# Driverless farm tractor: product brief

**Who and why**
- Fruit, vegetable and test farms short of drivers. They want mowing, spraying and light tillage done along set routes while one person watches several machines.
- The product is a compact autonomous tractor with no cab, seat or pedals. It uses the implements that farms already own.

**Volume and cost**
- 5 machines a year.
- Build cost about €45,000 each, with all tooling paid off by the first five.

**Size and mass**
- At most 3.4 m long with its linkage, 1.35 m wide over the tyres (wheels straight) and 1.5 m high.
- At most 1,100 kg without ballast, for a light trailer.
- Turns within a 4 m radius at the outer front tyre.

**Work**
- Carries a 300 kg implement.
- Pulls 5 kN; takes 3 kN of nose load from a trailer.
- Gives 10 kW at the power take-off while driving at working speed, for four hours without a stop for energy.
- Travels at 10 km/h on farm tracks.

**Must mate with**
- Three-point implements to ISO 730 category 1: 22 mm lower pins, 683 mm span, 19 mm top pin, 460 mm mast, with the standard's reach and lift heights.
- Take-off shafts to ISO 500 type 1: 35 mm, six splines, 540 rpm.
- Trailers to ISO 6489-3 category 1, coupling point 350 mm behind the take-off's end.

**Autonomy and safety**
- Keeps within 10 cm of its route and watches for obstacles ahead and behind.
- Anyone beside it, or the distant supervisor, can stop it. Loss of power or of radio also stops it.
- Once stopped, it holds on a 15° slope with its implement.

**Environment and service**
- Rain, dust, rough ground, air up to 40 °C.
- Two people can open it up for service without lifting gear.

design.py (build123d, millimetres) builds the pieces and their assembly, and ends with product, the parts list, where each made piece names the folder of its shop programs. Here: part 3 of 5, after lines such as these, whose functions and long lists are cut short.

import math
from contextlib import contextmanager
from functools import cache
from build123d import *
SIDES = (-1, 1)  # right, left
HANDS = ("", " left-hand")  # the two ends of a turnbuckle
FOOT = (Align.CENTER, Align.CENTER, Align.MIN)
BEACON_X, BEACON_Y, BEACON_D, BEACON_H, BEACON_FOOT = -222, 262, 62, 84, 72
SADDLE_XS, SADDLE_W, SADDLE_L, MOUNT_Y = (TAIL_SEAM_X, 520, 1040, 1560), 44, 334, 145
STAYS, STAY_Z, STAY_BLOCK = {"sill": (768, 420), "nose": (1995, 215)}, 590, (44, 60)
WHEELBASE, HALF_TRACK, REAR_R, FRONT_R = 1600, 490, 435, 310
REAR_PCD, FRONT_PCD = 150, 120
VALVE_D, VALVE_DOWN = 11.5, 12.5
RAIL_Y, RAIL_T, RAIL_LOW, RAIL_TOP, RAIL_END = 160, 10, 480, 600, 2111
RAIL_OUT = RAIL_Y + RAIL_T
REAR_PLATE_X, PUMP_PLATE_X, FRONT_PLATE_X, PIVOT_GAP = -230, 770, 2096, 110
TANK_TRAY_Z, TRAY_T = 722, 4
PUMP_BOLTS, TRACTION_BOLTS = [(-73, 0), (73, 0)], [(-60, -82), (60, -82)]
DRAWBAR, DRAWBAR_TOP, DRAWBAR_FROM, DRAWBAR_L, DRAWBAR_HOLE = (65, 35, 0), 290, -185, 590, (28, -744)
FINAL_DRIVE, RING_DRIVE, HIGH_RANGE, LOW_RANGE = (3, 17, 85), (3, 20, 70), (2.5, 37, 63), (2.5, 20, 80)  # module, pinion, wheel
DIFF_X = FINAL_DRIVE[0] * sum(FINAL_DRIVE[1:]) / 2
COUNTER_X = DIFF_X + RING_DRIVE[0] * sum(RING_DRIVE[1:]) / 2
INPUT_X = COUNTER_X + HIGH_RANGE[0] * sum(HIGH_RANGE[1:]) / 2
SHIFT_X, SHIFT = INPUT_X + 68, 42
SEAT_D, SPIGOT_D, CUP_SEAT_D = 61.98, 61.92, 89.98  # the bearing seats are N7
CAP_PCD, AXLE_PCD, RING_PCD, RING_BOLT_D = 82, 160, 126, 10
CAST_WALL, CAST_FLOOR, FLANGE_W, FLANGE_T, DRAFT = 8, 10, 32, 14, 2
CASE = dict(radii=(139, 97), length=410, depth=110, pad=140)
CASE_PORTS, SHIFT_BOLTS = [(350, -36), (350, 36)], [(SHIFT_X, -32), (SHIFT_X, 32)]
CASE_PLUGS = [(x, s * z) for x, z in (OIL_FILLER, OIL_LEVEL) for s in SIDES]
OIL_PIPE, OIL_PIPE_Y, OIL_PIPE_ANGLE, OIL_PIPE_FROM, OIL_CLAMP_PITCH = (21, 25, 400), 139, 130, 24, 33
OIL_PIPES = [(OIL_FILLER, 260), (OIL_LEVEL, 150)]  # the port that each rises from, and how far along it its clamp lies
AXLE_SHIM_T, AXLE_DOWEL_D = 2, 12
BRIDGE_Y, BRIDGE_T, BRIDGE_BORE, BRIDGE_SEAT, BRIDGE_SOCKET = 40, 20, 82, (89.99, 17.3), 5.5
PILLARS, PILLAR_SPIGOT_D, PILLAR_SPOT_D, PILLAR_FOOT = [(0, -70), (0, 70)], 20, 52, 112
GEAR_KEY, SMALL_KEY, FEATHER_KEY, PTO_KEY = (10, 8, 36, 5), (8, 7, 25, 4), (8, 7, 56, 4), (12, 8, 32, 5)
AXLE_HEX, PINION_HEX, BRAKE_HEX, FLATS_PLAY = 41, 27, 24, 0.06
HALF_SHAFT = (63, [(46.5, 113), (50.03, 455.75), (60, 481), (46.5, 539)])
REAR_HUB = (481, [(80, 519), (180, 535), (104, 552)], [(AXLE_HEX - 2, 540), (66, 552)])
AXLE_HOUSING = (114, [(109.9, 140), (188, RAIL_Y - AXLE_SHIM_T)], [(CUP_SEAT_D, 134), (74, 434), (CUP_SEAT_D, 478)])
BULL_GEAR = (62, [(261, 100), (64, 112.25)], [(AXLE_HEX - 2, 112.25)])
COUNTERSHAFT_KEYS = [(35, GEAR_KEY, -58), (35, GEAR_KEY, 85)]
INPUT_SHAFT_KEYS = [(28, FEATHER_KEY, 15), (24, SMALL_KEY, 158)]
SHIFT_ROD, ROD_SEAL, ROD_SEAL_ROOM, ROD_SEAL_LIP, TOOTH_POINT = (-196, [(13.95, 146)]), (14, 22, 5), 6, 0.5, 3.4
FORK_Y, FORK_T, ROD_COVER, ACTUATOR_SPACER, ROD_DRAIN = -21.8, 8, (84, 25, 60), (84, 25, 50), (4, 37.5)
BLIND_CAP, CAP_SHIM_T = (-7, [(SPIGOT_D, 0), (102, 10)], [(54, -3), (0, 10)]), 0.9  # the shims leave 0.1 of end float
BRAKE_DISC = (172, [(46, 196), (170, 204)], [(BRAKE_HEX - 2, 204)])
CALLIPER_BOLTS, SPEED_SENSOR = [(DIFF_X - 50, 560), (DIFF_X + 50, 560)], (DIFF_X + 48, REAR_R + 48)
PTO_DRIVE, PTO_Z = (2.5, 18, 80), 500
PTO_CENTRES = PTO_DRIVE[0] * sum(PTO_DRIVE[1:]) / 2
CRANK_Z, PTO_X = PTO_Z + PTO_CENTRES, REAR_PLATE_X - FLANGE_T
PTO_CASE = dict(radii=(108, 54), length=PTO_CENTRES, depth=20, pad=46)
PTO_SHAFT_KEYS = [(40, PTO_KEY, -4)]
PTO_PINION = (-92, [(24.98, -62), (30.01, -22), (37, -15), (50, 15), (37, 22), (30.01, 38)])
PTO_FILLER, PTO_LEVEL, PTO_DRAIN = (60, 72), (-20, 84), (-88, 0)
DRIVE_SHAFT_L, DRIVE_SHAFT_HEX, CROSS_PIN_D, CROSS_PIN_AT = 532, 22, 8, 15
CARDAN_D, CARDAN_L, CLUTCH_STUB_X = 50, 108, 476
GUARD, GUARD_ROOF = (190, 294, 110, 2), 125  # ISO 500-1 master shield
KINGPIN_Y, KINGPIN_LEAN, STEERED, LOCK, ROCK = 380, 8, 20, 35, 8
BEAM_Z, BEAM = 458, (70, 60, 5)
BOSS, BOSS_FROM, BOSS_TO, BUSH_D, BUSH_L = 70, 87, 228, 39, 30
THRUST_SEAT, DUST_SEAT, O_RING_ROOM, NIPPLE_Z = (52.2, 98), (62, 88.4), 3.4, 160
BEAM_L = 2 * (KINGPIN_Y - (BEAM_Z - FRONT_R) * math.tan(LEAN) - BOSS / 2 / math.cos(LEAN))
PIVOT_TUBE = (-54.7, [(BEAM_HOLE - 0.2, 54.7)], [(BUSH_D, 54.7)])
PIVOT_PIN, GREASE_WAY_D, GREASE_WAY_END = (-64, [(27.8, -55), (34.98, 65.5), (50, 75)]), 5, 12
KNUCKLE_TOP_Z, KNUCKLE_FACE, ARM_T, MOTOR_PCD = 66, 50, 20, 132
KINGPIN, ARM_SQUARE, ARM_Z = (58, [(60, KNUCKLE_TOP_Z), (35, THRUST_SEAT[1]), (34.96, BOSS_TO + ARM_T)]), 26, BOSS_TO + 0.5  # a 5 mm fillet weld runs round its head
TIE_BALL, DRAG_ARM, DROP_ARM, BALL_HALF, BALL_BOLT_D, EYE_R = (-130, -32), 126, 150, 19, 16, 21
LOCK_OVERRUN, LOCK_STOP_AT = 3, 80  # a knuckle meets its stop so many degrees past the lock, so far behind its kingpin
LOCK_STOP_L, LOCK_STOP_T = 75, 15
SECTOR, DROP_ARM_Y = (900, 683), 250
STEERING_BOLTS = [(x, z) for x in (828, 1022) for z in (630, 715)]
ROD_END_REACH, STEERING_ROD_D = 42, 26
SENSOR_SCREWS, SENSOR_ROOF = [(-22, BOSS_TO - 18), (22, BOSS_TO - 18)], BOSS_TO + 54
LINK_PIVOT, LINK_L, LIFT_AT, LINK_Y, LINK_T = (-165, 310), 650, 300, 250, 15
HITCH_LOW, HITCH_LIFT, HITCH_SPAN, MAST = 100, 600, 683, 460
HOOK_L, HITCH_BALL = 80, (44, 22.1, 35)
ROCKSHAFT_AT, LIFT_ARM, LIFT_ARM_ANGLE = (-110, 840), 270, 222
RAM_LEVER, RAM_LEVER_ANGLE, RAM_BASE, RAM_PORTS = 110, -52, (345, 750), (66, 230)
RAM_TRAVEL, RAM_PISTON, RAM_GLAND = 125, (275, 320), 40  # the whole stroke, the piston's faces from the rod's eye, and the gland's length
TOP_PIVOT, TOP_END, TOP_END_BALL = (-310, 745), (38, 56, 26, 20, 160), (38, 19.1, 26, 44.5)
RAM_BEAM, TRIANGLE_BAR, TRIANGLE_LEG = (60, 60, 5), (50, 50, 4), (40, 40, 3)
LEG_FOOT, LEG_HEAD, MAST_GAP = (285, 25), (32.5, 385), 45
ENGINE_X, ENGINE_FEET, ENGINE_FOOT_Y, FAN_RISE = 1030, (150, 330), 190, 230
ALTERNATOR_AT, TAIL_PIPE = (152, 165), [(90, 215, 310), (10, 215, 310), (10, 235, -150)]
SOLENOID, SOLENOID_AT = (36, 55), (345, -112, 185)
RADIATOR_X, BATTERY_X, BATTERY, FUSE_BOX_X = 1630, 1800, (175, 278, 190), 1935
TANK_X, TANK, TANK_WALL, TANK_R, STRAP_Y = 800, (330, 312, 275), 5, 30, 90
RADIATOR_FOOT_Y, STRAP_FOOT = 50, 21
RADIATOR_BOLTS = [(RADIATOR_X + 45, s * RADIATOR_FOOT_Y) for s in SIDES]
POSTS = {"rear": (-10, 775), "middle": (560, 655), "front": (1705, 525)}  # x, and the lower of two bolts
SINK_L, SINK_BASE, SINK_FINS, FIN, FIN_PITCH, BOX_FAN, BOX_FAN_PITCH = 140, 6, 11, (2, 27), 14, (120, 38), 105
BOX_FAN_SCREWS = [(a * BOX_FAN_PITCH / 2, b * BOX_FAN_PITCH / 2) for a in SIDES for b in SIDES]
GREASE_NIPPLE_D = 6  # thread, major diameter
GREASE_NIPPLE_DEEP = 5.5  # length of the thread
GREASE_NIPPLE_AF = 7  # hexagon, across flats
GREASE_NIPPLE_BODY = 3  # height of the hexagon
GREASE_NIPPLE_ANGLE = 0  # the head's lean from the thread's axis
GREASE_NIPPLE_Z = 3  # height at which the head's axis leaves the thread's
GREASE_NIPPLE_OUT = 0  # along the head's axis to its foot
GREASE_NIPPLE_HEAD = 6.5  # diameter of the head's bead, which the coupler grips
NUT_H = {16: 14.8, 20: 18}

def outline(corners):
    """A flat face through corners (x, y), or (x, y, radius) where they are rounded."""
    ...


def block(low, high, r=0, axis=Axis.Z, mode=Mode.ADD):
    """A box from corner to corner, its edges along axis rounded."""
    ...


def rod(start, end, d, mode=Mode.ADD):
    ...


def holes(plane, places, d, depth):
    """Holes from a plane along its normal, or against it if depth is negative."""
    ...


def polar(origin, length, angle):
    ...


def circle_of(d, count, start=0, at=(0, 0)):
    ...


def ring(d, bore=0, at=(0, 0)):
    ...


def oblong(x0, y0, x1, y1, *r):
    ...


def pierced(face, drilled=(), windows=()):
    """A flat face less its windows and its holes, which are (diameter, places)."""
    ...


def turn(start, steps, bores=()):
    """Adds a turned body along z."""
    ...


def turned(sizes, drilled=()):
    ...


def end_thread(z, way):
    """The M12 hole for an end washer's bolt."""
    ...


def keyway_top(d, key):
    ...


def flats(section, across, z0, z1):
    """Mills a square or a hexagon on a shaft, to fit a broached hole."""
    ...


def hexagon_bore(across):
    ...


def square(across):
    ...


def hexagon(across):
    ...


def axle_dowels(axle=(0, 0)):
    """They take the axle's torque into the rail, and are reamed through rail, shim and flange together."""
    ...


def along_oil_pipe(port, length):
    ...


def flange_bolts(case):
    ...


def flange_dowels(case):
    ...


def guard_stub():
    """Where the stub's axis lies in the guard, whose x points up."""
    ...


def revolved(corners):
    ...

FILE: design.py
def make_grommet():
    return revolved([(19, -3, 1.5), (26, -3, 1.5), (26, 0), (22, 0), (22, TRAY_T), (26, TRAY_T), (26, TRAY_T + 3, 1.5), (19, TRAY_T + 3, 1.5)])


def make_clevis_pin(d, grip):
    return turned((-grip - 12, [(d - 0.1, -grip - 1.7), (d - 1, -grip - 0.4), (d - 0.1, 0), (d + 10, 5)]))


def make_snap_ring(d):
    with BuildPart() as clip:
        with BuildSketch():
            Circle(d / 2 + 1.5)
            Circle(d / 2 - 0.5, mode=Mode.SUBTRACT)
            add(oblong(-1, -d, 1, 0), mode=Mode.SUBTRACT)
        extrude(amount=1.2)
    return clip.part


def make_rubber_mount(d, height, thread, stud):
    """A stud below, a tapped hole above."""
    with BuildPart() as mount:
        revolve(Plane.XZ * outline([(0, 0), (d / 2, 0), (d / 2, 2), (d / 2 - 3, height / 2, height / 2), (d / 2, height - 2), (d / 2, height), (0, height)]), Axis.Z)
        rod((0, 0, 0), (0, 0, -stud), thread)
        holes(Plane.XY.offset(height), [(0, 0)], thread, -1.5 * thread)
    return mount.part


def make_tyre_valve():
    with BuildPart() as valve:
        rod((0, 0, -3.5), (0, 0, 14), VALVE_D)
        rod((0, 0, 10), (24, 0, 22), 9)
    return valve.part


def make_rod_end(ball, outside, width, thread, length):
    """The eye about z, the threaded shank along +x."""
    with BuildPart() as eye:
        Cylinder(outside / 2, width)
        rod((0, 0, 0), (outside / 2 + 6, 0, 0), max(width - 1, thread))
        rod((outside / 2 + 6, 0, 0), (length, 0, 0), thread)
        Sphere(ball / 2 + 0.05, mode=Mode.SUBTRACT)
    return eye.part


def make_rod_end_ball(ball, bore, neck, width, foot=0):
    with BuildPart() as piece:
        Sphere(ball / 2)
        Cylinder(neck / 2, width)
        for side in SIDES if foot else ():
            rod((0, 0, side * width / 2), (0, 0, side * (width / 2 - 3.5)), foot)
        Cylinder(bore / 2, width, mode=Mode.SUBTRACT)
    return piece.part


def make_hitch_ball():
    d, bore, width = HITCH_BALL
    with BuildPart() as ball:
        Sphere(d / 2)
        extrude(ring(2 * d, bore), width / 2, both=True, mode=Mode.INTERSECT)
    return ball.part


def make_hook():
    """About its ball; x points along the link, y up."""
    seat = HITCH_BALL[0] + 0.3
    with BuildPart() as hook:
        extrude(outline([(HOOK_L, -33), (HOOK_L, 33), (66, 46, 8), (0, 46), (0, 20), (-46, 20, 6), (-46, -44, 42), (45, -44, 60)]), 14, both=True)
        revolve(outline([(0, -seat / 2), (seat / 2, -seat / 2, seat / 2), (seat / 2, 50), (0, 50)]), Axis.Y, mode=Mode.SUBTRACT)
        block((0, seat / 2, -6), (62, 36, 6), mode=Mode.SUBTRACT)
    return hook.part


def make_hook_latch():
    """The ball pushes it back against its spring, which isn't drawn"""
    low = HITCH_BALL[0] / 2 + 0.15
    with BuildPart() as latch:
        extrude(outline([(0, low), (38, low), (38, 36), (12, 36), (0, low + 2)]), 6, both=True)
    return latch.part


def make_o_ring(bore, cord):
    with BuildPart() as seal:
        Torus((bore + cord) / 2, cord / 2)
    return seal.part


def make_grease_nipple():
    lean = math.radians(GREASE_NIPPLE_ANGLE)
    along = (math.sin(lean), 0, math.cos(lean))
    with BuildPart() as nipple:
        Cylinder(GREASE_NIPPLE_D / 2, GREASE_NIPPLE_DEEP, align=(Align.CENTER, Align.CENTER, Align.MAX))
        chamfer(nipple.edges().group_by(Axis.Z)[0], 0.6)
        with BuildSketch():
            RegularPolygon(GREASE_NIPPLE_AF / 2, 6, major_radius=False, rotation=30)  # a flat faces +x
        extrude(amount=GREASE_NIPPLE_BODY)
        with BuildSketch(Plane(origin=(0, 0, GREASE_NIPPLE_Z), x_dir=(along[2], 0, -along[0]), z_dir=(0, -1, 0))):  # half the head
            f = GREASE_NIPPLE_OUT
            Polygon((0, 0), (3, 0), (3, f), (2.45, f + 1.4), (2.45, f + 2.8), (GREASE_NIPPLE_HEAD / 2, f + 3.8), (GREASE_NIPPLE_HEAD / 2, f + 4.9), (1.6, f + 7.5), (0, f + 7.5), align=None)
        revolve(axis=Axis((0, 0, GREASE_NIPPLE_Z), along))
        with Locations(Plane(origin=(0, 0, GREASE_NIPPLE_Z), x_dir=(along[2], 0, -along[0]), z_dir=along).offset(GREASE_NIPPLE_OUT + 7.5)):
            Cylinder(1, 1, mode=Mode.SUBTRACT)
            with Locations((0, 0, -0.9)):
                Sphere(0.9)  # the ball that closes it
        with Locations((0, 0, -GREASE_NIPPLE_DEEP)):
            Cylinder(1.25, GREASE_NIPPLE_DEEP + GREASE_NIPPLE_Z, align=(Align.CENTER, Align.CENTER, Align.MIN), mode=Mode.SUBTRACT)
    return nipple.part


def make_differential():
    """The final pinions' inner journals run in its trunnions."""
    with BuildPart() as case:
        turn(-58.5, [(55.01, -39), (63, -37), (96, -24), (150, -14), (99.96, 37), (63, 39), (55.01, 58.5)], [(35, -38), (39, -30), (76, -10), (0, 10), (76, 30), (39, 38), (35, 58.5)])
        holes(Plane.XY, circle_of(RING_PCD, 6), RING_BOLT_D + 1, -30)
    return case.part


def make_side_gear():
    with BuildPart() as wheel:
        turn(10.1, [(74, 29.9), (38.9, 37.5)], [(25, 37.5)])
        hexagon_bore(PINION_HEX)
    return wheel.part


def make_drive_motor():
    with BuildPart() as motor:
        turn(-8, [(SPIGOT_D, 0), (102, 10), (70, 46), (98, 150), (88, 180)], [(54, -4), (40.1, 56), (54, 140), (0, 180)])
        holes(Plane.XY, circle_of(CAP_PCD, 4, 45), 9, 10)
        holes(Plane.XY.offset(10), circle_of(CAP_PCD, 4, 45), 20, 170)
        block((32, -16, 105), (62, 16, 178), 5, Axis.X)
    return motor.part


def make_drive_motor_rotor():
    with BuildPart() as rotor:
        turn(-2, [(40, 56.1), (53, 139.9)], [(24, 40), (0, 139.9)])
        block((0, -4, -2), (keyway_top(24, SMALL_KEY), 4, 40), mode=Mode.SUBTRACT)
    return rotor.part


def make_shift_actuator():
    with BuildPart() as actuator:
        block((-15, -42, 0), (15, 42, 10), 8)
        rod((0, 0, 0), (0, 0, 130), 30)
        block((-18, -20, 120), (60, 20, 150), 12)
        rod((40, 0, 60), (40, 0, 120), 38)
        holes(Plane.XY, [(0, 0)], 14.1, 110)
        holes(Plane.XY, [(0, y) for _, y in SHIFT_BOLTS], 9, 10)
    return actuator.part


def make_calliper():
    """About the disc's axis, its x up."""
    with BuildPart() as calliper:
        block((108, -64, RAIL_OUT), (142, 64, RAIL_OUT + 10), 10)
        block((54, -32, RAIL_OUT), (150, 32, 240), 12)
        rod((140, 0, 208), (250, 0, 208), 58)
        rod((250, 0, 208), (300, 0, 208), 42)
        block((40, -40, 195.7), (88, 40, 204.3), mode=Mode.SUBTRACT)
        holes(Plane.XY.offset(RAIL_OUT), [(z - REAR_R, x - DIFF_X) for x, z in CALLIPER_BOLTS], 11, 10)
    return calliper.part


def make_wheel_motor():
    with BuildPart() as motor:
        turn(-48, [(88, -30), (96, 62), (156, 74), (84, 116)], [(0, -10), (70, 50), (45.1, 116)])
        holes(Plane.XY.offset(62), circle_of(MOTOR_PCD, 4, 45), 12, 12)
    return motor.part


def make_wheel_motor_hub():
    with BuildPart() as hub:
        turn(-9.9, [(68, 49.9), (45, 119), (146, 135), (80, 148)], [(0, 144), (9, 148)])
        holes(Plane.XY.offset(119), circle_of(FRONT_PCD, 6), 14, 16)
    return hub.part


def make_steering_box():
    """About the sector shaft, its y up; the worm, the reducer and the motor stand ahead of it."""
    bolts = [(x - SECTOR[0], z - SECTOR[1]) for x, z in STEERING_BOLTS]
    with BuildPart() as box:
        block((-88, -68, RAIL_OUT), (138, 48, RAIL_OUT + 10), 14)
        rod((0, 0, RAIL_OUT), (0, 0, 236), 116)
        rod((0, 0, 236), (0, 0, DROP_ARM_Y - 1), 64)
        for y0, y1, d in ((-62, 70, 66), (70, 82, 86), (82, 170, 78), (170, 180, 86), (180, 310, 80), (310, 330, 60)):
            rod((68, y0, 216), (68, y1, 216), d)
        holes(Plane.XY.offset(RAIL_OUT), bolts, 11, 10)
        rod((0, 0, 190), (0, 0, 226), 84, Mode.SUBTRACT)
        rod((0, 0, 178), (0, 0, DROP_ARM_Y), 40.1, Mode.SUBTRACT)
    return box.part


def make_sector_shaft():
    with BuildPart() as shaft:
        turn(179, [(40, 190.1), (82, 225.9), (40, DROP_ARM_Y + ARM_T - 0.5)])
        flats(square, ARM_SQUARE, DROP_ARM_Y, DROP_ARM_Y + ARM_T)
        end_thread(DROP_ARM_Y + ARM_T - 0.5, -1)
    return shaft.part


def make_ram_barrel():
    """The base pin along z at the origin, the bore along +x. The piston lands on the gland when the hitch is fully raised."""
    gland = math.dist(RAM_BASE, RAM_EYE) + RAM_STROKE - RAM_PISTON[0]
    bottom = gland - RAM_TRAVEL - (RAM_PISTON[1] - RAM_PISTON[0])
    with BuildPart() as barrel:
        Cylinder(24, 35)
        block((0, -20, -17.5), (36, 20, 17.5))
        rod((34, 0, 0), (gland + RAM_GLAND, 0, 0), 75)
        for x in RAM_PORTS:
            rod((x, 0, 0), (x, -48, 0), 26)
        rod((bottom, 0, 0), (gland, 0, 0), 63, Mode.SUBTRACT)
        rod((gland, 0, 0), (gland + RAM_GLAND, 0, 0), 35.1, Mode.SUBTRACT)
        Cylinder(10.05, 35, mode=Mode.SUBTRACT)
    return barrel.part


def make_ram_rod():
    with BuildPart() as piston:
        Cylinder(24, 35)
        rod((-10, 0, 0), (-280, 0, 0), 34.96)
        rod((-RAM_PISTON[0], 0, 0), (-RAM_PISTON[1], 0, 0), 62.9)
        Cylinder(10.05, 35, mode=Mode.SUBTRACT)
    return piston.part


def make_hitch_valve():
    with BuildPart() as valve:
        block((-64, -20, 0), (64, 20, 10), 8)
        block((-34, -54, 0), (34, 40, 64), 4)
        rod((-85, -33, 42), (85, -33, 42), 36)
        rod((0, 0, 64), (0, 0, 160), 66)
        holes(Plane.XY, circle_of(100, 2), 11, 10)
    return valve.part


def along_x(*lengths, y=0, z=0):
    """Adds rounds (from x, to x, diameter)."""
    for x0, x1, d in lengths:
        rod((x0, y, z), (x1, y, z), d)


def engine_foot_z():
    return RAIL_TOP + RAIL_T + 30 - CRANK_Z


def make_engine():
    """The origin is on the crankshaft, at the flywheel housing's face."""
    foot = engine_foot_z()
    with BuildPart() as engine:
        along_x((0, 70, 290))
        block((70, -105, -75), (420, 105, 90), 20, Axis.X)
        block((80, -80, 90), (410, 80, 235), 20)
        block((75, -90, 235), (415, 90, 310), 12)
        block((110, -90, -170), (380, 90, -70), 25, Axis.Y)
        block((420, -125, -70), (452, 100, 170), 45, Axis.X)
        along_x((410, 466, 84), z=FAN_RISE)
        block((230, -140, 95), (420, -75, 185), 12, Axis.X)
        rod((236, 100, -20), (236, 150, -20), 76)
        for x in (145, 245, 345):
            rod((x, 0, 90), (x, 0, 235), 176)
            rod((x, -72, 300), (x, -88, 352), 20)
        for x in ENGINE_FEET:
            block((x - 25, -ENGINE_FOOT_Y - 25, foot), (x + 25, ENGINE_FOOT_Y + 25, foot + 12), 15)
            extrude(Plane.YZ.offset(x - 5) * outline([(-165, foot + 6), (165, foot + 6), (100, 85), (-100, 85)]), 10)
        holes(Plane.XY.offset(foot), [(x, s * ENGINE_FOOT_Y) for x in ENGINE_FEET for s in SIDES], 11, 12)
        rod((0, 0, 0), (52, 0, 0), 262, Mode.SUBTRACT)
        rod((0, 0, 0), (460, 0, 0), 50.1, Mode.SUBTRACT)
        rod((420, 0, FAN_RISE), (470, 0, FAN_RISE), 16.1, Mode.SUBTRACT)
        rod((420, 0, FAN_RISE), (440, 0, FAN_RISE), 62, Mode.SUBTRACT)
    return engine.part


def make_crankshaft():
    with BuildPart() as crank:
        along_x((5, 51.9, 250), (50, 470, 50), (452.1, 470, 70), (470, 490, 120))
        holes(Plane.YZ.offset(5), circle_of(110, 4, 45), 10, 20)
    return crank.part


def make_fan():
    with BuildPart() as fan:
        along_x((420.1, 439.9, 60), (430, 470, 16), (470, 490, 100), (490, 510, 40), (510, 545, 110))
        blade = Pos(528, 0, 0) * Rot(0, 0, 25) * Solid.extrude(Plane.YZ * outline([(-18, 45), (18, 45), (40, 165, 18), (-40, 165, 18)]), (3, 0, 0))
        add([blade.rotate(Axis.X, 60 * k) for k in range(6)])
    return fan.part


def make_fan_belt():
    """Round the pulleys of crankshaft, alternator and fan."""
    pulleys = [((0, 0), 60), (ALTERNATOR_AT, 32), ((0, FAN_RISE), 50)]
    runs = [math.degrees(math.atan2(b[1] - a[1], b[0] - a[0]) - math.acos((r - s) / math.dist(a, b))) for (a, r), (b, s) in zip(pulleys, pulleys[1:] + pulleys[:1])]

    def loop(grow):
        wraps = [[polar(at, r + grow, runs[k - 1] + (runs[k] - runs[k - 1]) % 360 * t) for t in (0, 0.5, 1)] for k, (at, r) in enumerate(pulleys)]
        return Face(Wire([edge for k, wrap in enumerate(wraps) for edge in (Edge.make_line(wraps[k - 1][-1], wrap[0]), Edge.make_three_point_arc(*wrap))]))

    with BuildPart() as belt:
        extrude(Plane.YZ.offset(474) * pierced(loop(5), windows=[loop(0)]), 12, dir=(1, 0, 0))
    return belt.part


def make_rocker_cover():
    with BuildPart() as cover:
        block((85, -55, 310), (405, 75, 368), 25)
        fillet(cover.edges().group_by(Axis.Z)[-1], 14)
        rod((350, 10, 360), (350, 10, 386), 44)
    return cover.part


def make_starter():
    with BuildPart() as starter:
        along_x((70, 225, 76), y=-132, z=128)
        along_x((80, 170, 44), y=-170, z=165)
        block((70, -125, 91), (80, -70, 120))
    return starter.part


def make_fuel_solenoid():
    """On the injection pump; it lets fuel through only while it has current."""
    with BuildPart() as solenoid:
        with Locations(SOLENOID_AT):
            Cylinder(SOLENOID[0] / 2, SOLENOID[1], align=FOOT)
        fillet(solenoid.edges().sort_by(Axis.Z)[-1], 4)
    return solenoid.part


def make_alternator():
    """Its pulley is drawn as one with the case"""
    with BuildPart() as alternator:
        along_x((330, 350, 96), (350, 445, 118), (445, 472, 60), (472, 488, 64), y=ALTERNATOR_AT[0], z=ALTERNATOR_AT[1])
        block((424, 100, 100), (448, 130, 125))
    return alternator.part


def make_gear_pump():
    with BuildPart() as pump:
        block((452, -135, 50), (530, -72, 130), 18, Axis.X)
    return pump.part


def pipe(points, d, bend, bore=0):
    path = Wire.make_polygon(points, close=False)
    with BuildLine(mode=Mode.PRIVATE) as line:
        FilletPolyline(*points, radius=bend)
    add(Solid.sweep(Plane(points[0], z_dir=path % 0) * ring(d, bore), line.wire()))


def make_silencer():
    with BuildPart() as silencer:
        along_x((70, 370, 110), y=215, z=310)
        block((120, 90, 252), (370, 125, 292), 14, Axis.Y)
        rod((300, 110, 272), (300, 200, 300), 36)
        pipe(TAIL_PIPE, 38, 45)
    return silencer.part


def make_heat_jacket():
    """Keeps the exhaust's heat from the shell, the tank and the hoses."""
    silencer, (start, corner, end) = make_silencer(), (Vector(p) for p in TAIL_PIPE)
    with BuildPart() as jacket:
        along_x((60, 380, 134), y=start.Y, z=start.Z)
        pipe([start, corner, corner + (end - corner) * 0.8], 58, 45)
        add(silencer, mode=Mode.SUBTRACT)
    return jacket.part


def make_air_cleaner():
    with BuildPart() as cleaner:
        along_x((20, 50, 134), (50, 250, 124), y=-190, z=375)
        block((120, -125, 250), (370, -90, 292), 14, Axis.Y)
        pipe([(240, -190, 375), (310, -190, 375), (310, -190, 271), (310, -115, 271)], 36, 35)
    return cleaner.part


def make_radiator():
    with BuildPart() as radiator:
        block((-28, -155, 0), (28, 155, 60), 10, Axis.X)
        block((-24, -205, 60), (24, 205, 430))
        block((-28, -208, 430), (28, 208, 475), 12, Axis.Y)
        rod((0, 0, 470), (0, 0, 495), 50)
        block((24, -150, 250), (52, 150, 400), 6, Axis.X)
        extrude(Plane.YZ.offset(-24) * ring(356, 346, (0, CRANK_Z + FAN_RISE - RAIL_TOP)), -45)
        for y in range(-192, 193, 16):
            block((20, y - 3, 70), (24, y + 3, 240), mode=Mode.SUBTRACT)
        for side in SIDES:
            block((20, side * RADIATOR_FOOT_Y - 18, 0), (58, side * RADIATOR_FOOT_Y + 18, 4))
        holes(Plane.XY, [(x - RADIATOR_X, y) for x, y in RADIATOR_BOLTS], 9, 4)
    return radiator.part


def make_pump():
    """The origin is on the shaft, at the flange."""
    with BuildPart() as pump:
        along_x((0, 9, 101.6))
        block((-16, -88, -58), (0, 88, 58), 45, Axis.X)
        block((-176, -62, -66), (-16, 62, 62), 22, Axis.X)
        block((-190, -86, -50), (-172, 86, 50), 30, Axis.X)
        block((-125, -35, 60), (-65, 35, 96), 5)
        rod((-95, -85, 79), (-95, 85, 79), 30)
        rod((-190, 0, 0), (9, 0, 0), 22.1, Mode.SUBTRACT)
        rod((-140, 0, 0), (-50, 0, 0), 86, Mode.SUBTRACT)
        holes(Plane.YZ, PUMP_BOLTS, 12, -18)
        holes(Plane.YZ.offset(-190), circle_of(148, 2), 8, 18)
    return pump.part


def make_pump_rotor():
    """Its splines are drawn as hexagons"""
    with BuildPart() as rotor:
        along_x((-214, 20, 22), (-139.9, -50.1, 84))
        extrude(Plane.YZ.offset(-250) * hexagon(18), 305)
    return rotor.part


def make_engine_shaft():
    length = ENGINE_X + 5 - PUMP_PLATE_X
    with BuildPart() as shaft:
        along_x((22, 70, 50), (70, length - 40, 34), (length - 50, length - 15, 76), (length - 15, length, 146))
        extrude(Plane.YZ * hexagon(18.05), 60, mode=Mode.SUBTRACT)
        holes(Plane.YZ.offset(length), circle_of(110, 4, 45), 11, -15)
    return shaft.part


def make_clutch_field():
    with BuildPart() as field:
        along_x((-214, -190, 120))
        block((-200, -86, -14), (-190, 86, 14), 10, Axis.X)
        holes(Plane.YZ.offset(-190), circle_of(148, 2), 9, -10)
        holes(Plane.YZ.offset(-190), [(0, 0)], 40.1, -24)
        holes(Plane.YZ.offset(-194), [(0, 0)], 56, -10)
    return field.part

def make_clutch_rotor():
    """Rotor and armature are drawn as one, with the clutch shut"""
    end = CLUTCH_STUB_X - PUMP_PLATE_X
    with BuildPart() as rotor:
        along_x((-203.9, -194.1, 55), (-216, -200, 40), (-262, -215, 124), (end, -262, 24.98))
        extrude(Plane.YZ.offset(-252) * hexagon(18.05), 40, mode=Mode.SUBTRACT)
        rod((-215, 0, 0), (-190, 0, 0), 22.1, Mode.SUBTRACT)
        holes(Plane.XY.offset(-30), [(end + CROSS_PIN_AT, 0)], CROSS_PIN_D, 60)
    return rotor.part


def make_battery():
    length, width, height = BATTERY
    with BuildPart() as battery:
        block((-length / 2, -width / 2, 0), (length / 2, width / 2, height), 8)
        fillet(battery.edges().group_by(Axis.Z)[-1], 4)
        for y in (-110, 50):
            rod((-55, y, height), (-55, y, height + 18), 18)
    return battery.part


def make_module(length, width, height, fins=False):
    """A cased unit with two M5 holes in its base."""
    with BuildPart() as case:
        block((-length / 2, -width / 2, 0), (length / 2, width / 2, height), 5)
        for x in range(10 - length // 2, length // 2 - 8, 10) if fins else ():
            block((x - 2.5, -width / 2, height - 10), (x + 2.5, width / 2, height), mode=Mode.SUBTRACT)
        holes(Plane.XY, [(0, s * (width / 2 - 12)) for s in SIDES], 5, 10)
    return case.part


def make_stereo_camera():
    with BuildPart() as camera:
        block((-17, -85, 0), (17, 85, 26), 10)
        for side in SIDES:
            rod((0, side * 60, 26), (0, side * 60, 34), 19)
        holes(Plane.XY, [(0, -22), (0, 22)], 5, 10)
    return camera.part


def make_panel_unit(behind, *front):
    """A unit with an M22 neck through its panel; front gives (d, up to z)."""
    return turned((-behind, [(22, 0), *front]))


def make_lamp_module():
    return revolved([(0, -25), (11, -25), (11, 0), (17.5, 0), (17.5, 12), (15, 12), (10, 19, 10), (0, 19)])


def make_beacon_lens():
    r, foot = BEACON_D / 2, BEACON_FOOT / 2
    return revolved([(r - 3, 3), (foot, 3), (foot, 10, 2), (r, 18, 8), (r - 4, BEACON_H, 8), (0, BEACON_H), (0, BEACON_H - 3), (r - 7, BEACON_H - 3, 5)])


def make_beacon_base():
    return turned((-18, [(12, 0), (BEACON_FOOT + 2, 3), (24, 50)]))


def make_antenna():
    return revolved([(7.94, 0), (22, 0), (24, 10), (55, 14), (55, 28, 8), (25, 42, 40), (0, 42), (0, 18), (7.94, 18)])


def make_radio_aerial():
    return revolved([(7.94, 0), (18, 0), (18, 22), (15, 80, 8), (0, 80), (0, 18), (7.94, 18)])


def make_box_fan():
    """Its guard lies at the top. The rotor is drawn as one with the frame"""
    size, depth = BOX_FAN
    with BuildPart() as fan:
        extrude(pierced(oblong(-size / 2, -size / 2, size / 2, size / 2, 6), [(size - 5, [(0, 0)]), (4.4, BOX_FAN_SCREWS)]), depth)
        rod((0, 0, 0), (0, 0, depth), 52)
        extrude([Plane.XY.offset(depth) * ring(d, d - 4) for d in (66, 82, 98)], -2)
        with PolarLocations(0, 2, 0, 180):
            add(Pos(0, 0, depth - 2) * Solid.extrude(oblong(1 - size / 2, -2, size / 2 - 1, 2), (0, 0, 2)))
        with PolarLocations(0, 7):
            add(Pos(0, 0, depth / 2) * Rot(40, 0, 0) * Solid.extrude(oblong(20, -14, 54, 14), (0, 0, 1.5)))
    return fan.part


# Where each copy lies, what it moves with, what it is joined to, and when it goes in
X, Y, Z = Vector(1, 0, 0), Vector(0, 1, 0), Vector(0, 0, 1)
SIDE_NAME = {-1: "right", 1: "left"}
PLACES, BODIES, JOINS, ORDER, JOINTS, LOOPS = {}, {"frame": []}, [], [], [], []
BENCHES = [ORDER]


def at(origin, z=Z, x=X):
    return Plane(origin, x_dir=x, z_dir=z).location


def across(point, side, y=0, x=X):
    """A place whose z points to that side, y from the centre plane."""
    return at((point[0], side * y, point[1]), Y * side, x)


def heading(angle):
    return X.rotate(Axis.Y, -angle)


def way_between(a, b):
    return Vector(b[0] - a[0], 0, b[1] - a[1]).normalized()


def up(z, flipped=False):
    return Pos(0, 0, z) * Rot(180 * flipped, 0, 0)


def fit(piece, *places, way=1, travel=60, body="frame", **joins):
    """One step of assembly. way is where the copies come from: a direction, or 1 or -1 along their own z."""
    names = []
    for place in places:
        PLACES.setdefault(piece, []).append(place)
        names.append(f"{piece}-{len(PLACES[piece])}")
    BODIES.setdefault(body, []).extend(names)
    for how, others in joins.items():
        JOINS.extend([name, other, how] for name in names for other in ([others] if isinstance(others, str) else others))
    way = way if isinstance(way, Vector) else Plane(places[0]).z_dir * way
    BENCHES[-1].append({"put": names[:], "from": way, "travel": travel})
    return names[0] if len(names) == 1 else names


def with_it(piece, place, body="frame", **joins):
    """A further part of the unit that the last step put in."""
    name = fit(piece, place, body=body, **joins)
    BENCHES[-1].pop()
    BENCHES[-1][-1]["put"].append(name)
    return name


def by_way_of(*moves):
    """The last step's way in is several moves, told from its place outward."""
    BENCHES[-1][-1] = {"put": BENCHES[-1][-1]["put"], "path": moves}


@contextmanager
def aside(group, way, travel):
    BENCHES.append([])
    yield
    steps = BENCHES.pop()
    BENCHES[-1] += [{"group": group, "steps": steps}, {"put": ["@" + group], "from": way, "travel": travel}]


def bolts(d, length, face, points=((0, 0),), body="frame", kind="Bolt"):
    return fit(f"{kind} M{d}x{length}", *[face * Pos(*p) for p in points], travel=length + 2, body=body)


def end_washer(face, body="frame"):
    fit("End washer", face, travel=20, body=body)
    fit("Lock washer", face * up(6), travel=20, body=body)
    return bolts(12, 25, face * up(8), body=body)


def key_in(shaft, d, key, z, body):
    fit("Key {}x{}x{}".format(*key), shaft * at((d / 2 - key[3], 0, z), X, Z), travel=10, body=body)


def ball_bearing(size, place, housing, shaft, body, way=1):
    fit(f"Bearing {size} outer", place, way=way, press=housing, travel=130)
    with_it(f"Bearing {size} inner", place, body, press=shaft)


def cap(piece, face):
    name = fit(piece, face, travel=120)
    bolts(8, 25, face * up(10), circle_of(CAP_PCD, 4, 45))
    return name


def blind_cap(face):
    fit("Cap shims", face * up(BLIND_CAP[0], True), way=-1, travel=20)
    cap("Blind cap", face)


def clevis(d, grip, point, y, body, side=-1):
    place = across(point, side, side * y + grip / 2)
    pin = fit(f"Clevis pin {d}x{grip + 12}", place, travel=grip + 14, body=body)
    fit(f"Snap ring {d}", place * up(-grip - 0.45, True), travel=13, body=body, snap=pin)


def panel_unit(piece, face, thickness, travel=45, nut="Panel nut"):
    fit(piece, face, travel=travel)
    fit(nut, face * up(-thickness, True), travel=32)


def joint(name, on, origin, axis, kind="hinge", **words):
    """A joint that moves the body of its own name."""
    JOINTS.append({"name": name, "type": kind, "on": on, "moves": name, "at": origin, "axis": axis, **words})


def root_of(error, low, high):
    for _ in range(50):
        middle = (low + high) / 2
        low, high = (low, middle) if error(low) * error(middle) <= 0 else (middle, high)
    return middle


def kingpin_place(side, steer=0):
    return Pos(WHEELBASE, side * KINGPIN_Y, FRONT_R) * Rot(side * KINGPIN_LEAN, 0, 0) * Rot(0, 0, steer)


def lock_stop_place(side):
    """Where the tie rod's arm meets its stop: x is the way it pushes, and z lies level."""
    knuckle = Plane(kingpin_place(side, side * (LOCK + LOCK_OVERRUN)))
    push = knuckle.y_dir * -side
    return at(knuckle.from_local_coords((-LOCK_STOP_AT, side * (TIE_BALL[1] - EYE_R), KNUCKLE_TOP_Z + ARM_T / 2)), push.cross(Z), push)


def tie_ball(side, steer):
    return kingpin_place(side, steer) * Pos(TIE_BALL[0], side * TIE_BALL[1], KNUCKLE_TOP_Z - BALL_HALF)


def drag_ball(steer):
    return kingpin_place(-1, steer) * Pos(0, DRAG_ARM, ARM_Z + ARM_T + BALL_HALF)


def drop_ball(swing):
    return across(SECTOR, -1, DROP_ARM_Y + ARM_T + BALL_HALF, heading(swing - 90)) * Pos(DROP_ARM, 0)


def apart(a, b):
    return (a.position - b.position).length


def swing_for(steer):
    return root_of(lambda swing: apart(drop_ball(swing), drag_ball(steer)) - DRAG_L, -60, 60)


TIE_L, DRAG_L = apart(tie_ball(-1, 0), tie_ball(1, 0)), apart(drag_ball(0), drop_ball(0))
STEER = {-1: STEERED, 1: root_of(lambda a: apart(tie_ball(1, a), tie_ball(-1, STEERED)) - TIE_L, 0, 50)}
OUTER_LOCK = root_of(lambda a: apart(tie_ball(1, LOCK), tie_ball(-1, a)) - TIE_L, 0, 50)
SWING = swing_for(STEERED)
LINK_ANGLES = [180 - math.degrees(math.asin((z - LINK_PIVOT[1]) / LINK_L)) for z in (HITCH_LOW, HITCH_LOW + HITCH_LIFT)]
LINK_END, LIFT_FOOT = (polar(LINK_PIVOT, length, LINK_ANGLES[0]) for length in (LINK_L, LIFT_AT))
LIFT_HEAD, RAM_EYE = polar(ROCKSHAFT_AT, LIFT_ARM, LIFT_ARM_ANGLE), polar(ROCKSHAFT_AT, RAM_LEVER, RAM_LEVER_ANGLE)
MAST_TOP = (LINK_END[0], LINK_END[1] + MAST)
LIFT_ROD_L, TOP_LINK_L = math.dist(LIFT_HEAD, LIFT_FOOT), math.dist(TOP_PIVOT, MAST_TOP)
LIFT_SWING = root_of(lambda a: math.dist(polar(ROCKSHAFT_AT, LIFT_ARM, LIFT_ARM_ANGLE - a), polar(LINK_PIVOT, LIFT_AT, LINK_ANGLES[1])) - LIFT_ROD_L, 30, 100)
RAM_STROKE = math.dist(RAM_BASE, polar(ROCKSHAFT_AT, RAM_LEVER, RAM_LEVER_ANGLE - LIFT_SWING)) - math.dist(RAM_BASE, RAM_EYE)
TOP_TUBE_FROM, TOP_TUBE_TO = SADDLE_XS[0] - 25, POSTS["front"][0] + 20


def weld_frame():
    rails = ["Rail-1", "Rail-2"]
    fit("Rail", at((0, -RAIL_Y, 0), -Y))
    rear = fit("Rear plate", at((REAR_PLATE_X, 0, PTO_Z), X, Z), way=Y, weld=rails)
    fit("Pump plate", at((PUMP_PLATE_X, 0, CRANK_Z), X, Y), way=Y, weld=rails)
    fit("Rear pivot plate", at((WHEELBASE - PIVOT_GAP / 2 - RAIL_T, 0, BEAM_Z), X, Y), way=Y, weld=rails)
    fit("Front pivot plate", at((WHEELBASE + PIVOT_GAP / 2, 0, BEAM_Z), X, Y), way=Y, weld=rails)
    fit("Front plate", at((FRONT_PLATE_X, 0, 0), X, Y), way=Y, weld=rails)
    beam = fit("Ram beam", at((RAM_BASE[0] + 80, -RAIL_Y, RAM_BASE[1]), Y), weld=rails)
    tow = fit("Drawbar beam", at((DRAWBAR_FROM - RAM_BEAM[0] / 2, -RAIL_Y, DRAWBAR_TOP + RAM_BEAM[1] / 2), Y), weld=[*rails, rear])
    fit("Rail", at((0, RAIL_OUT, 0), -Y), way=Y)
    fit("Ram lug", *[across(RAM_BASE, s, 18) for s in SIDES], way=-X, weld=beam)
    fit("Top link lug", *[across(TOP_PIVOT, s, MAST_GAP / 2) for s in SIDES], way=-X, weld=rear)
    fit("Drawbar", at((DRAWBAR_FROM, 0, DRAWBAR_TOP - DRAWBAR[1] / 2), -X, Y), way=-Z, weld=tow)
    tray = fit("Front tray", up(RAIL_TOP - TRAY_T), weld=rails)
    fit("Battery stop", *[at((BATTERY_X - 60, s * (BATTERY[1] / 2 + 5), RAIL_TOP + 10), X, Y) for s in SIDES], way=Z, weld=tray)
    fit("Tank tray", Pos(TANK_X, 0, TANK_TRAY_Z), weld=rails)
    for side, rail in zip(SIDES, rails):
        fit("Engine ledge", *[at((ENGINE_X + x, side * ENGINE_FOOT_Y, RAIL_TOP), Z, X * side) for x in ENGINE_FEET], weld=rail)
        for which in STAYS:
            fit(f"{which.capitalize()} stay", up(STAY_Z - RAIL_T * (side > 0), side < 0), way=Y * side, weld=rail)


def axle_face(side, y):
    """A place on the rear axle whose y points up."""
    return across((0, REAR_R), side, y, X * -side)


def bolt_bridge(side):
    face = across((DIFF_X, REAR_R), side, CASE["pad"])
    fit("Thick washer", *[face * Pos(*p) for p in PILLARS], travel=20)
    bolts(12, 110, face * up(6), PILLARS)


def build_axle_side(side):
    axle, wheel = across((0, REAR_R), side), f"rear {SIDE_NAME[side]} wheel"
    (_, inner_seat), (_, outer_seat), (_, mouth) = AXLE_HOUSING[2]
    case = fit("Case half", axle)
    fit("Hose adaptor", *[axle * Pos(*p, CASE["pad"]) for p in CASE_PORTS], travel=16)
    for (x, z), piece in zip(CASE_PLUGS, ("Oil plug", "Banjo", "Oil plug", "Banjo") if side < 0 else ("Oil plug", "Oil plug", "Oil plug", "Sight glass")):
        fit(piece, across((x, REAR_R + z), side, CASE["depth"] + CAST_FLOOR, heading(OIL_PIPE_ANGLE)), travel=22)
    housing = fit("Axle housing", axle_face(side, 0))
    fit("Lock washer", *[axle_face(side, RAIL_Y - AXLE_SHIM_T) * Pos(*p) for p in circle_of(AXLE_PCD, 6)[4:]], travel=20)
    bolts(12, 40, axle_face(side, RAIL_Y), circle_of(AXLE_PCD, 6)[4:])
    fit("Taper cup", axle * up(outer_seat), press=housing)
    outer_cone = with_it("Taper cone", axle * up(outer_seat), wheel)
    shaft = fit("Half shaft", axle, travel=430, body=wheel, press=outer_cone)
    fit("Axle seal", axle * up(mouth - 12), travel=80, press=housing)
    fit("Taper cup", axle * up(inner_seat, True), travel=140, press=housing)
    with_it("Taper cone", axle * up(inner_seat, True), wheel, press=shaft)
    fit("Bull gear", axle, way=-1, travel=120, body=wheel)
    # The shim pack sets the play of the taper bearings, and lets the end bolt come tight
    fit("Shim pack", axle * up(HALF_SHAFT[0], True), travel=10, body=wheel)
    end_washer(axle * up(BULL_GEAR[0], True), wheel)
    fit("Rear hub", axle, travel=70, body=wheel)
    end_washer(axle * up(REAR_HUB[2][0][1]), wheel)
    joint(wheel, "frame", axle.position, Y)
    joint(f"{SIDE_NAME[side]} pinion", "frame", (DIFF_X, 0, REAR_R), Y)
    return case


def build_transmission():
    diff, counter, drive, shift = (across((x, REAR_R), 1) for x in (DIFF_X, COUNTER_X, INPUT_X, SHIFT_X))
    face = across((0, REAR_R), 1)
    cases = [build_axle_side(-1)]
    fit("Dowel", *[face * Pos(*p, -10) for p in flange_dowels(CASE)], press=cases[0])
    right = across((DIFF_X, REAR_R), -1)
    pinions = [fit("Final pinion", right, way=Y, travel=220, body="right pinion")]
    fit("Bridge pillar", *[right * Pos(*p) for p in PILLARS], way=Y, travel=140)
    with aside("countershaft", Y, 150):
        countershaft = fit("Countershaft", counter, body="countershaft")
        for seat in COUNTERSHAFT_KEYS:
            key_in(counter, *seat, "countershaft")
        fit("High gear", counter, way=-1, travel=110, body="countershaft")
        fit("Gear spacer", counter * up(0, True), body="countershaft")
    with aside("differential", Y, 200):
        carrier = diff * Rot(0, 0, 180 / RING_DRIVE[2])
        cage = fit("Differential", carrier, body="differential")
        for side in SIDES:
            with_it("Side gear", across((DIFF_X, REAR_R), side), f"{SIDE_NAME[side]} pinion")
        fit("Ring gear", carrier, travel=80, body="differential")
        bolts(RING_BOLT_D, 25, carrier * up(-24, True), circle_of(RING_PCD, 6), "differential", "Ring gear bolt")
        # Each bearing is pressed into its bridge on the bench, then onto its trunnion by a sleeve that meets the inner ring through the bridge's bore
        for side, place in zip(SIDES, (right, diff)):
            with aside(f"{SIDE_NAME[side]} bridge", Y * side, 60):
                bridge = fit("Bearing bridge", place * up(BRIDGE_Y))
                ball_bearing("6011", place * up(BRIDGE_Y - 1), bridge, cage, "differential", way=-1)
    fit("Bridge pillar", *[diff * Pos(*p) for p in PILLARS])
    input_shaft = fit("Input shaft", drive, travel=150, body="input shaft")
    key_in(drive, *INPUT_SHAFT_KEYS[0], "input shaft")
    with aside("range shift", Y, 290):
        bar = fit("Shift rod", shift, body="range")
        fit("Shift fork", drive * up(FORK_Y), travel=180, body="range", weld=bar)
        fit("Cluster", drive, way=-X, body="cluster")
    fit("Low gear", counter, travel=120, body="countershaft")
    fit("Gear spacer", counter, body="countershaft")
    pinions.append(fit("Final pinion", diff, travel=80, body="left pinion"))
    with aside("left axle", Y, 220):
        cases.append(build_axle_side(1))
    bolts(8, 40, face * up(FLANGE_T), flange_bolts(CASE))
    fit("Lock nut M8", *[face * up(-FLANGE_T, True) * Pos(*p) for p in flange_bolts(CASE)], travel=20)
    for side, case, pinion in zip(SIDES, cases, pinions):
        pads = [across((x, REAR_R), side, CASE["pad"]) for x in (DIFF_X, COUNTER_X, INPUT_X)]
        ball_bearing("6206", pads[0] * up(-24), case, pinion, f"{SIDE_NAME[side]} pinion")
        ball_bearing("6206", pads[1] * up(-24), case, countershaft, "countershaft")
        ball_bearing("6305", pads[2] * up(-25), case, input_shaft, "input shaft")
        fit("Seal 30", pads[0] * up(3), travel=70, press=cap("Seal cap", pads[0]))
        fit("Rod seal", across((SHIFT_X, REAR_R), side, CASE["pad"] - ROD_SEAL_ROOM), travel=70, press=case)
        bolt_bridge(side)
        blind_cap(pads[1])
    blind_cap(across((INPUT_X, REAR_R), -1, CASE["pad"]))
    key_in(drive, *INPUT_SHAFT_KEYS[1], "input shaft")
    fit("Drive motor", drive * up(CASE["pad"]))
    with_it("Drive motor rotor", drive * up(CASE["pad"]), "input shaft")
    bolts(8, 25, drive * up(CASE["pad"] + 10), circle_of(CAP_PCD, 4, 45))
    fit("Actuator spacer", Pos(SHIFT_X, -CASE["pad"] - ACTUATOR_SPACER[2] / 2, REAR_R - ACTUATOR_SPACER[0] / 2), way=-Y)
    actuator = across((SHIFT_X, REAR_R), -1, CASE["pad"] + ACTUATOR_SPACER[2])
    fit("Shift actuator", actuator)
    with_it("Shift actuator rod", actuator, "range")
    bolts(8, 80, actuator * up(10), [(0, y) for _, y in SHIFT_BOLTS])
    fit("Rod cover", Pos(SHIFT_X, CASE["pad"] + ROD_COVER[2] / 2, REAR_R - ROD_COVER[0] / 2), way=Y, travel=20)
    bolts(8, 80, shift * up(CASE["pad"] + ROD_COVER[2]), [(0, y) for _, y in SHIFT_BOLTS])
    for name, place in (("differential", diff), ("countershaft", counter), ("input shaft", drive)):
        joint(name, "frame", place.position, Y)
    joint("range", "frame", shift.position, Y, "slide", range=[0, SHIFT])
    joint("cluster", "range", drive.position, Y)


def fit_rear_axle():
    with aside("transmission", -Z, 360):
        build_transmission()
    for k, side in enumerate(SIDES, 1):
        shaft, body = across((DIFF_X, REAR_R), side), f"{SIDE_NAME[side]} pinion"
        fit("Axle shim", axle_face(side, RAIL_Y - AXLE_SHIM_T), way=Z, travel=120)
        bolts(12, 50, axle_face(side, RAIL_OUT), circle_of(AXLE_PCD, 6)[:4])
        fit("Axle dowel", *[axle_face(side, CASE["pad"]) * Pos(*p) for p in axle_dowels()], travel=32, press=[f"Rail-{k}", f"Axle housing-{k}"])
        fit("Speed sensor", across(SPEED_SENSOR, side, 194) * up(0, True), way=-1)
        fit("Sensor nut", across(SPEED_SENSOR, side, RAIL_OUT), travel=26)
        fit("Brake disc", shaft, body=body)
        end_washer(shaft * up(BRAKE_DISC[1][-1][1]), body)
        fit("Calliper", across((DIFF_X, REAR_R), side, 0, Z), way=Z)
        fit("Bolt M10x20", *[across(p, side, RAIL_OUT + 10) for p in CALLIPER_BOLTS], travel=22)
    # The oil is poured in from behind, under the tail, until it stands in the sight glass.
    # The case breathes through both pipes: uphill through the front one, downhill through the rear one
    rising = heading(OIL_PIPE_ANGLE)
    for k, (port, clamp_at) in enumerate(OIL_PIPES, 1):
        foot = across(along_oil_pipe(port, OIL_PIPE_FROM), -1, OIL_PIPE_Y, rising) * at((0, 0, 0), X, Y)
        seat = across(along_oil_pipe(port, clamp_at), 1, -RAIL_Y, rising)
        tube = fit("Oil pipe", foot, travel=400, crimp=f"Banjo-{k}", clamp=fit("Pipe clamp", seat, travel=20))
        bolts(6, 45, seat * up(37), circle_of(OIL_CLAMP_PITCH, 2, 90))
        fit("Oil cap", foot * up(OIL_PIPE[2]), travel=20, press=tube)


def fit_engine():
    engine, pump = Pos(ENGINE_X, 0, CRANK_Z), Pos(PUMP_PLATE_X, 0, CRANK_Z)
    feet = [(ENGINE_X + x, s * ENGINE_FOOT_Y) for x in ENGINE_FEET for s in SIDES]
    fit("Engine mount", *[Pos(*p, RAIL_TOP + RAIL_T) for p in feet])
    fit("Pump", pump)
    by_way_of(X * -60, Z * -300)
    with_it("Pump rotor", pump, "crankshaft")
    bolts(12, 25, at((PUMP_PLATE_X + RAIL_T, 0, CRANK_Z), X, Y), PUMP_BOLTS)
    fit("Clutch field", pump)
    by_way_of(X * -64, Z * -300)
    with_it("Clutch rotor", pump, "crankshaft")
    bolts(8, 25, at((PUMP_PLATE_X - 200, 0, CRANK_Z), -X, Y), circle_of(148, 2))
    fit("Traction valve", at((PUMP_PLATE_X + RAIL_T, 0, CRANK_Z), X, Y))
    bolts(8, 60, at((PUMP_PLATE_X + RAIL_T + 50, 0, CRANK_Z), X, Y), TRACTION_BOLTS)
    fit("Engine shaft", pump, body="crankshaft")
    by_way_of(X * 300, Z * 400)
    fit("Engine", engine)
    by_way_of(X * 10, Z * 500)
    for part in ("Rocker cover", "Starter", "Fuel solenoid", "Alternator", "Gear pump", "Silencer", "Heat jacket", "Air cleaner", "Fan belt"):
        with_it(part, engine)
    with_it("Crankshaft", engine, "crankshaft")
    with_it("Fan", engine * up(FAN_RISE), "fan")
    bolts(10, 30, at((ENGINE_X - 10, 0, CRANK_Z), -X, Y), circle_of(110, 4, 45), "crankshaft")
    by_way_of(X * -80, Z * -300)
    bolts(10, 25, up(CRANK_Z + engine_foot_z() + 12), feet)
    joint("crankshaft", "frame", engine.position, X)
    joint("fan", "frame", (ENGINE_X, 0, CRANK_Z + FAN_RISE), X)


def fit_take_off():
    rear, front = (at((PTO_X, 0, PTO_Z), X * s, Z) for s in SIDES)
    line, pad = rear * Pos(PTO_CENTRES, 0), PTO_CASE["pad"]
    pin_at = lambda place, z: place * at((-CARDAN_D / 2, 0, z), X, Y)
    at_clutch, at_case = at((CLUTCH_STUB_X + 2 * CROSS_PIN_AT, 0, CRANK_Z), -X, Z), line * up(PTO_PINION[0] + 2 * CROSS_PIN_AT, True)
    cardan = fit("Cardan joint", at_clutch, body="crankshaft")
    by_way_of(X * -220, Z * 400)
    fit("Spring pin 8x50", pin_at(at_clutch, CROSS_PIN_AT), body="crankshaft", press=[cardan, "Clutch rotor-1"])
    with aside("take-off", -X, 760):
        cases = [fit("Take-off case half", front)]
        fit("Dowel", *[rear * Pos(*p, -10) for p in flange_dowels(PTO_CASE)], press=cases[0])
        stub = rear * Rot(0, 0, 180 / PTO_DRIVE[2])
        with aside("take-off shaft", -X, 60):
            shaft = fit("Take-off shaft", stub, body="take-off")
            key_in(stub, *PTO_SHAFT_KEYS[0], "take-off")
            fit("Take-off gear", stub, way=-1, body="take-off")
        pinion = fit("Take-off pinion", line, travel=110, body="crankshaft")
        cases.append(fit("Take-off case half", rear, travel=160))
        for half, case in zip((front, rear), cases):
            ball_bearing("6007", half * up(24), case, shaft, "take-off")
            ball_bearing("6206", half * Pos(PTO_CENTRES, 0, 22), case, pinion, "crankshaft")
        blind_cap(front * up(pad))
        blind_cap(line * up(pad))
        inlet = front * Pos(PTO_CENTRES, 0, pad)
        fit("Seal 30", inlet * up(3), press=cap("Seal cap", inlet))
        fit("Seal 35", rear * up(pad + 3), travel=110, press=fit("Seal cap", rear * up(pad), travel=120))
        for half, pieces in ((front, ("Breather", "Oil plug", "Oil plug")), (rear, ("Oil plug", "Sight glass", "Oil plug"))):
            for point, piece in zip((PTO_FILLER, PTO_LEVEL, PTO_DRAIN), pieces):
                fit(piece, half * Pos(*point, PTO_CASE["depth"] + CAST_FLOOR), travel=12)
        cardan = fit("Cardan joint", at_case, body="crankshaft")
        drive = fit("Drive shaft", at_case * up(CARDAN_L - 2 * CROSS_PIN_AT) * Rot(0, 0, 90), body="crankshaft")
        for z, pinned in ((CROSS_PIN_AT, pinion), (CARDAN_L - CROSS_PIN_AT, drive)):
            fit("Spring pin 8x50", pin_at(at_case, z), body="crankshaft", press=[cardan, pinned])
    bolts(8, 40, rear * up(FLANGE_T), flange_bolts(PTO_CASE))
    fit("Take-off guard", rear * Pos(-guard_stub(), 0, pad + 10), travel=110)
    bolts(8, 25, rear * up(pad + 10 + GUARD[3]), circle_of(CAP_PCD, 4, 45))
    joint("take-off", "frame", rear.position, X)


def build_knuckle(side):
    body, wheel = f"{SIDE_NAME[side]} kingpin", f"front {SIDE_NAME[side]} wheel"
    king = kingpin_place(side, STEER[side])
    upright = king * Rot(-side * KINGPIN_LEAN, 0, 0)
    hub = upright * across((0, 0), side)
    with aside(f"{SIDE_NAME[side]} knuckle", -Plane(king).z_dir, 170):
        top = fit("Knuckle top", king * up(KNUCKLE_TOP_Z + ARM_T * (side < 0), side < 0), body=body)
        pin = fit("Kingpin", king, way=-1, travel=190, body=body, weld=top)
        face = fit("Knuckle plate", upright * across((0, 0), side, KNUCKLE_FACE, X * -side), body=body, weld=top)
        fit("Knuckle cheek", *[upright * at((x - 4 * side, 0, 0), X * side, Y * side) for x in (-68, 68)], way=-Plane(hub).z_dir - Z, body=body, weld=[top, face])
        fit("Thrust shaft washer", king * up(THRUST_SEAT[1], True), way=-1, travel=170, body=body, press=pin)
        with_it("Thrust balls", king * up(THRUST_SEAT[1], True), body)
        with_it("Thrust housing washer", king * up(THRUST_SEAT[1], True), "front axle")
        fit("O-ring 56", king * up((KNUCKLE_TOP_Z + ARM_T + DUST_SEAT[1]) / 2), travel=170, body="front axle")
        fit("Wheel motor", hub, travel=120, body=body)
        with_it("Wheel motor hub", hub, wheel)
        bolts(12, 25, hub * up(KNUCKLE_FACE, True), circle_of(MOTOR_PCD, 4, 45), body)
    fit("Steering arm" if side < 0 else "Kingpin collar", king * up(ARM_Z) * Rot(0, 0, 90), travel=25, body=body)
    bolt = end_washer(king * up(ARM_Z + ARM_T), body)
    joint(body, "front axle", king.position, Plane(king).z_dir, range=[-LOCK - STEER[side], LOCK - STEER[side]])
    joint(wheel, body, hub.position, Plane(upright).y_dir)
    return hub, bolt


def steering_rod(piece, body, balls, owners):
    """A rod with a rod end on each of two balls, whose z points away from the arm that carries it."""
    along = (balls[1].position - balls[0].position).normalized()
    with aside(body, sum((Plane(ball).z_dir for ball in balls), Vector()).normalized(), 25):
        fit(piece, Plane(balls[0].position + along * ROD_END_REACH, z_dir=along).location, body=body)
        for ball, owner, way, hand in zip(balls, owners, (along, -along), HANDS):
            pin = Plane(ball).z_dir
            eye = at(ball.position, pin - way * pin.dot(way), way)
            with aside(f"{body} end at {owner}", -way, 35):
                fit("Rod end" + hand, eye, body=body)
                with_it("Rod end ball" + hand, ball, owner)
                fit("Thin nut M16" + hand, eye * at((ROD_END_REACH, 0, 0), -X, Y), way=-1, travel=45, body=body)
    for ball, owner in zip(balls, owners):
        bolts(BALL_BOLT_D, 80, ball * up(BALL_HALF), body=owner)
        fit("Lock nut M16", ball * up(-BALL_HALF - ARM_T, True), travel=23, body=owner)
    joint(body, owners[0], balls[0].position, along, "ball", range={"tilt": [-70, 70], "lean": [-70, 70], "turn": [-20, 20]})
    LOOPS.append({"between": [body, owners[1]], "at": balls[1].position, "axis": Plane(balls[1]).z_dir, "type": "ball"})


def fit_front_axle():
    pivot, hubs = at((WHEELBASE, 0, BEAM_Z), X, Y), {}
    with aside("front axle", -Z, 200):
        beam = fit("Axle beam", at((WHEELBASE, -BEAM_L / 2, BEAM_Z), Y, Z), body="front axle")
        tube = fit("Pivot tube", pivot, travel=100, body="front axle", weld=beam)
        bosses = [fit("Kingpin boss", kingpin_place(s), way=Y * s, body="front axle", weld=beam) for s in SIDES]
        fit("Lock stop", *[lock_stop_place(s) * up(-LOCK_STOP_T / 2) for s in SIDES], way=-Z, body="front axle", weld=beam)
        for side, boss in zip(SIDES, bosses):
            for mouth, housing in ((pivot * up(-side * PIVOT_TUBE[0], side < 0), tube), (kingpin_place(side) * up(BOSS_TO), boss)):
                fit("Bush 35", mouth * up(-O_RING_ROOM - BUSH_L), body="front axle", press=housing)
                fit("O-ring 35", mouth * up(1.25 - O_RING_ROOM), travel=10, body="front axle")
            fit("Bush 35", kingpin_place(side) * up(THRUST_SEAT[1] + BUSH_L, True), body="front axle", press=boss)
            fit("Grease nipple", kingpin_place(side) * at((BOSS / 2, 0, NIPPLE_Z), X, Y), travel=10, body="front axle")
        for side in SIDES:
            hubs[side], bolt = build_knuckle(side)
        fit("Sensor magnet", kingpin_place(1) * up(ARM_Z + ARM_T + 15.5), body="left kingpin", glue=bolt)
        fit("Sensor bracket", kingpin_place(1) * at((BOSS / 2 + 4, 0, 0), -X, Z), way=X, body="front axle")
        bolts(6, 16, kingpin_place(1) * at((BOSS / 2 + 4, 0, 0), X, Y), SENSOR_SCREWS, "front axle")
        fit("Angle sensor", kingpin_place(1) * up(SENSOR_ROOF - 13), body="front axle")
        fit("Sensor nut", kingpin_place(1) * up(SENSOR_ROOF + 2), travel=26, body="front axle")
    fit("Pivot pin", pivot, travel=140)
    fit("Grease nipple", pivot * up(PIVOT_PIN[1][-1][1]), travel=10)
    end_washer(pivot * up(-PIVOT_GAP / 2 - RAIL_T, True))
    # The axle rocks freely, as the ground moves it
    JOINTS.insert(0, {"name": "front axle", "type": "hinge", "on": "frame", "moves": "front axle", "at": pivot.position, "axis": X, "range": [-ROCK, ROCK], "holds_by": "load"})
    sector = across(SECTOR, -1, 0, heading(SWING - 90))
    fit("Steering box", across(SECTOR, -1))
    with_it("Sector shaft", sector, "steering")
    fit("Bolt M10x20", *[across(p, -1, RAIL_OUT + 10) for p in STEERING_BOLTS], travel=22)
    fit("Drop arm", sector * up(DROP_ARM_Y), body="steering")
    end_washer(sector * up(DROP_ARM_Y + ARM_T), "steering")
    joint("steering", "frame", sector.position, -Y, range=[swing_for(OUTER_LOCK) - SWING, swing_for(-LOCK) - SWING])
    steering_rod("Drag link", "drag link", [drop_ball(SWING), drag_ball(STEERED)], ["steering", "right kingpin"])
    steering_rod("Tie rod", "tie rod", [tie_ball(s, STEER[s]) * up(0, True) for s in SIDES], ["right kingpin", "left kingpin"])
    return hubs


def pin_joint(name, on, point, y=0, **words):
    joint(name, on, (point[0], y, point[1]), Y, **words)


def pin_loop(first, second, point, y=0):
    LOOPS.append({"between": [first, second], "at": (point[0], y, point[1]), "axis": Y})


def turnbuckle(piece, sizes, pins, y, body):
    """Welds a turnbuckle's tube and nuts between two pins. For each end it gives a place on the pin whose z points to the middle."""
    *_, thread, reach = sizes
    ends = [at((a[0], y, a[1]), way_between(a, b), Y) for a, b in (pins, pins[::-1])]
    tube = fit(piece, ends[0] * up(reach + NUT_H[thread]), body=body)
    for end, hand in zip(ends, HANDS):
        fit(f"Weld nut M{thread}{hand}", end * up(reach), way=-1, body=body, weld=tube)
    return ends
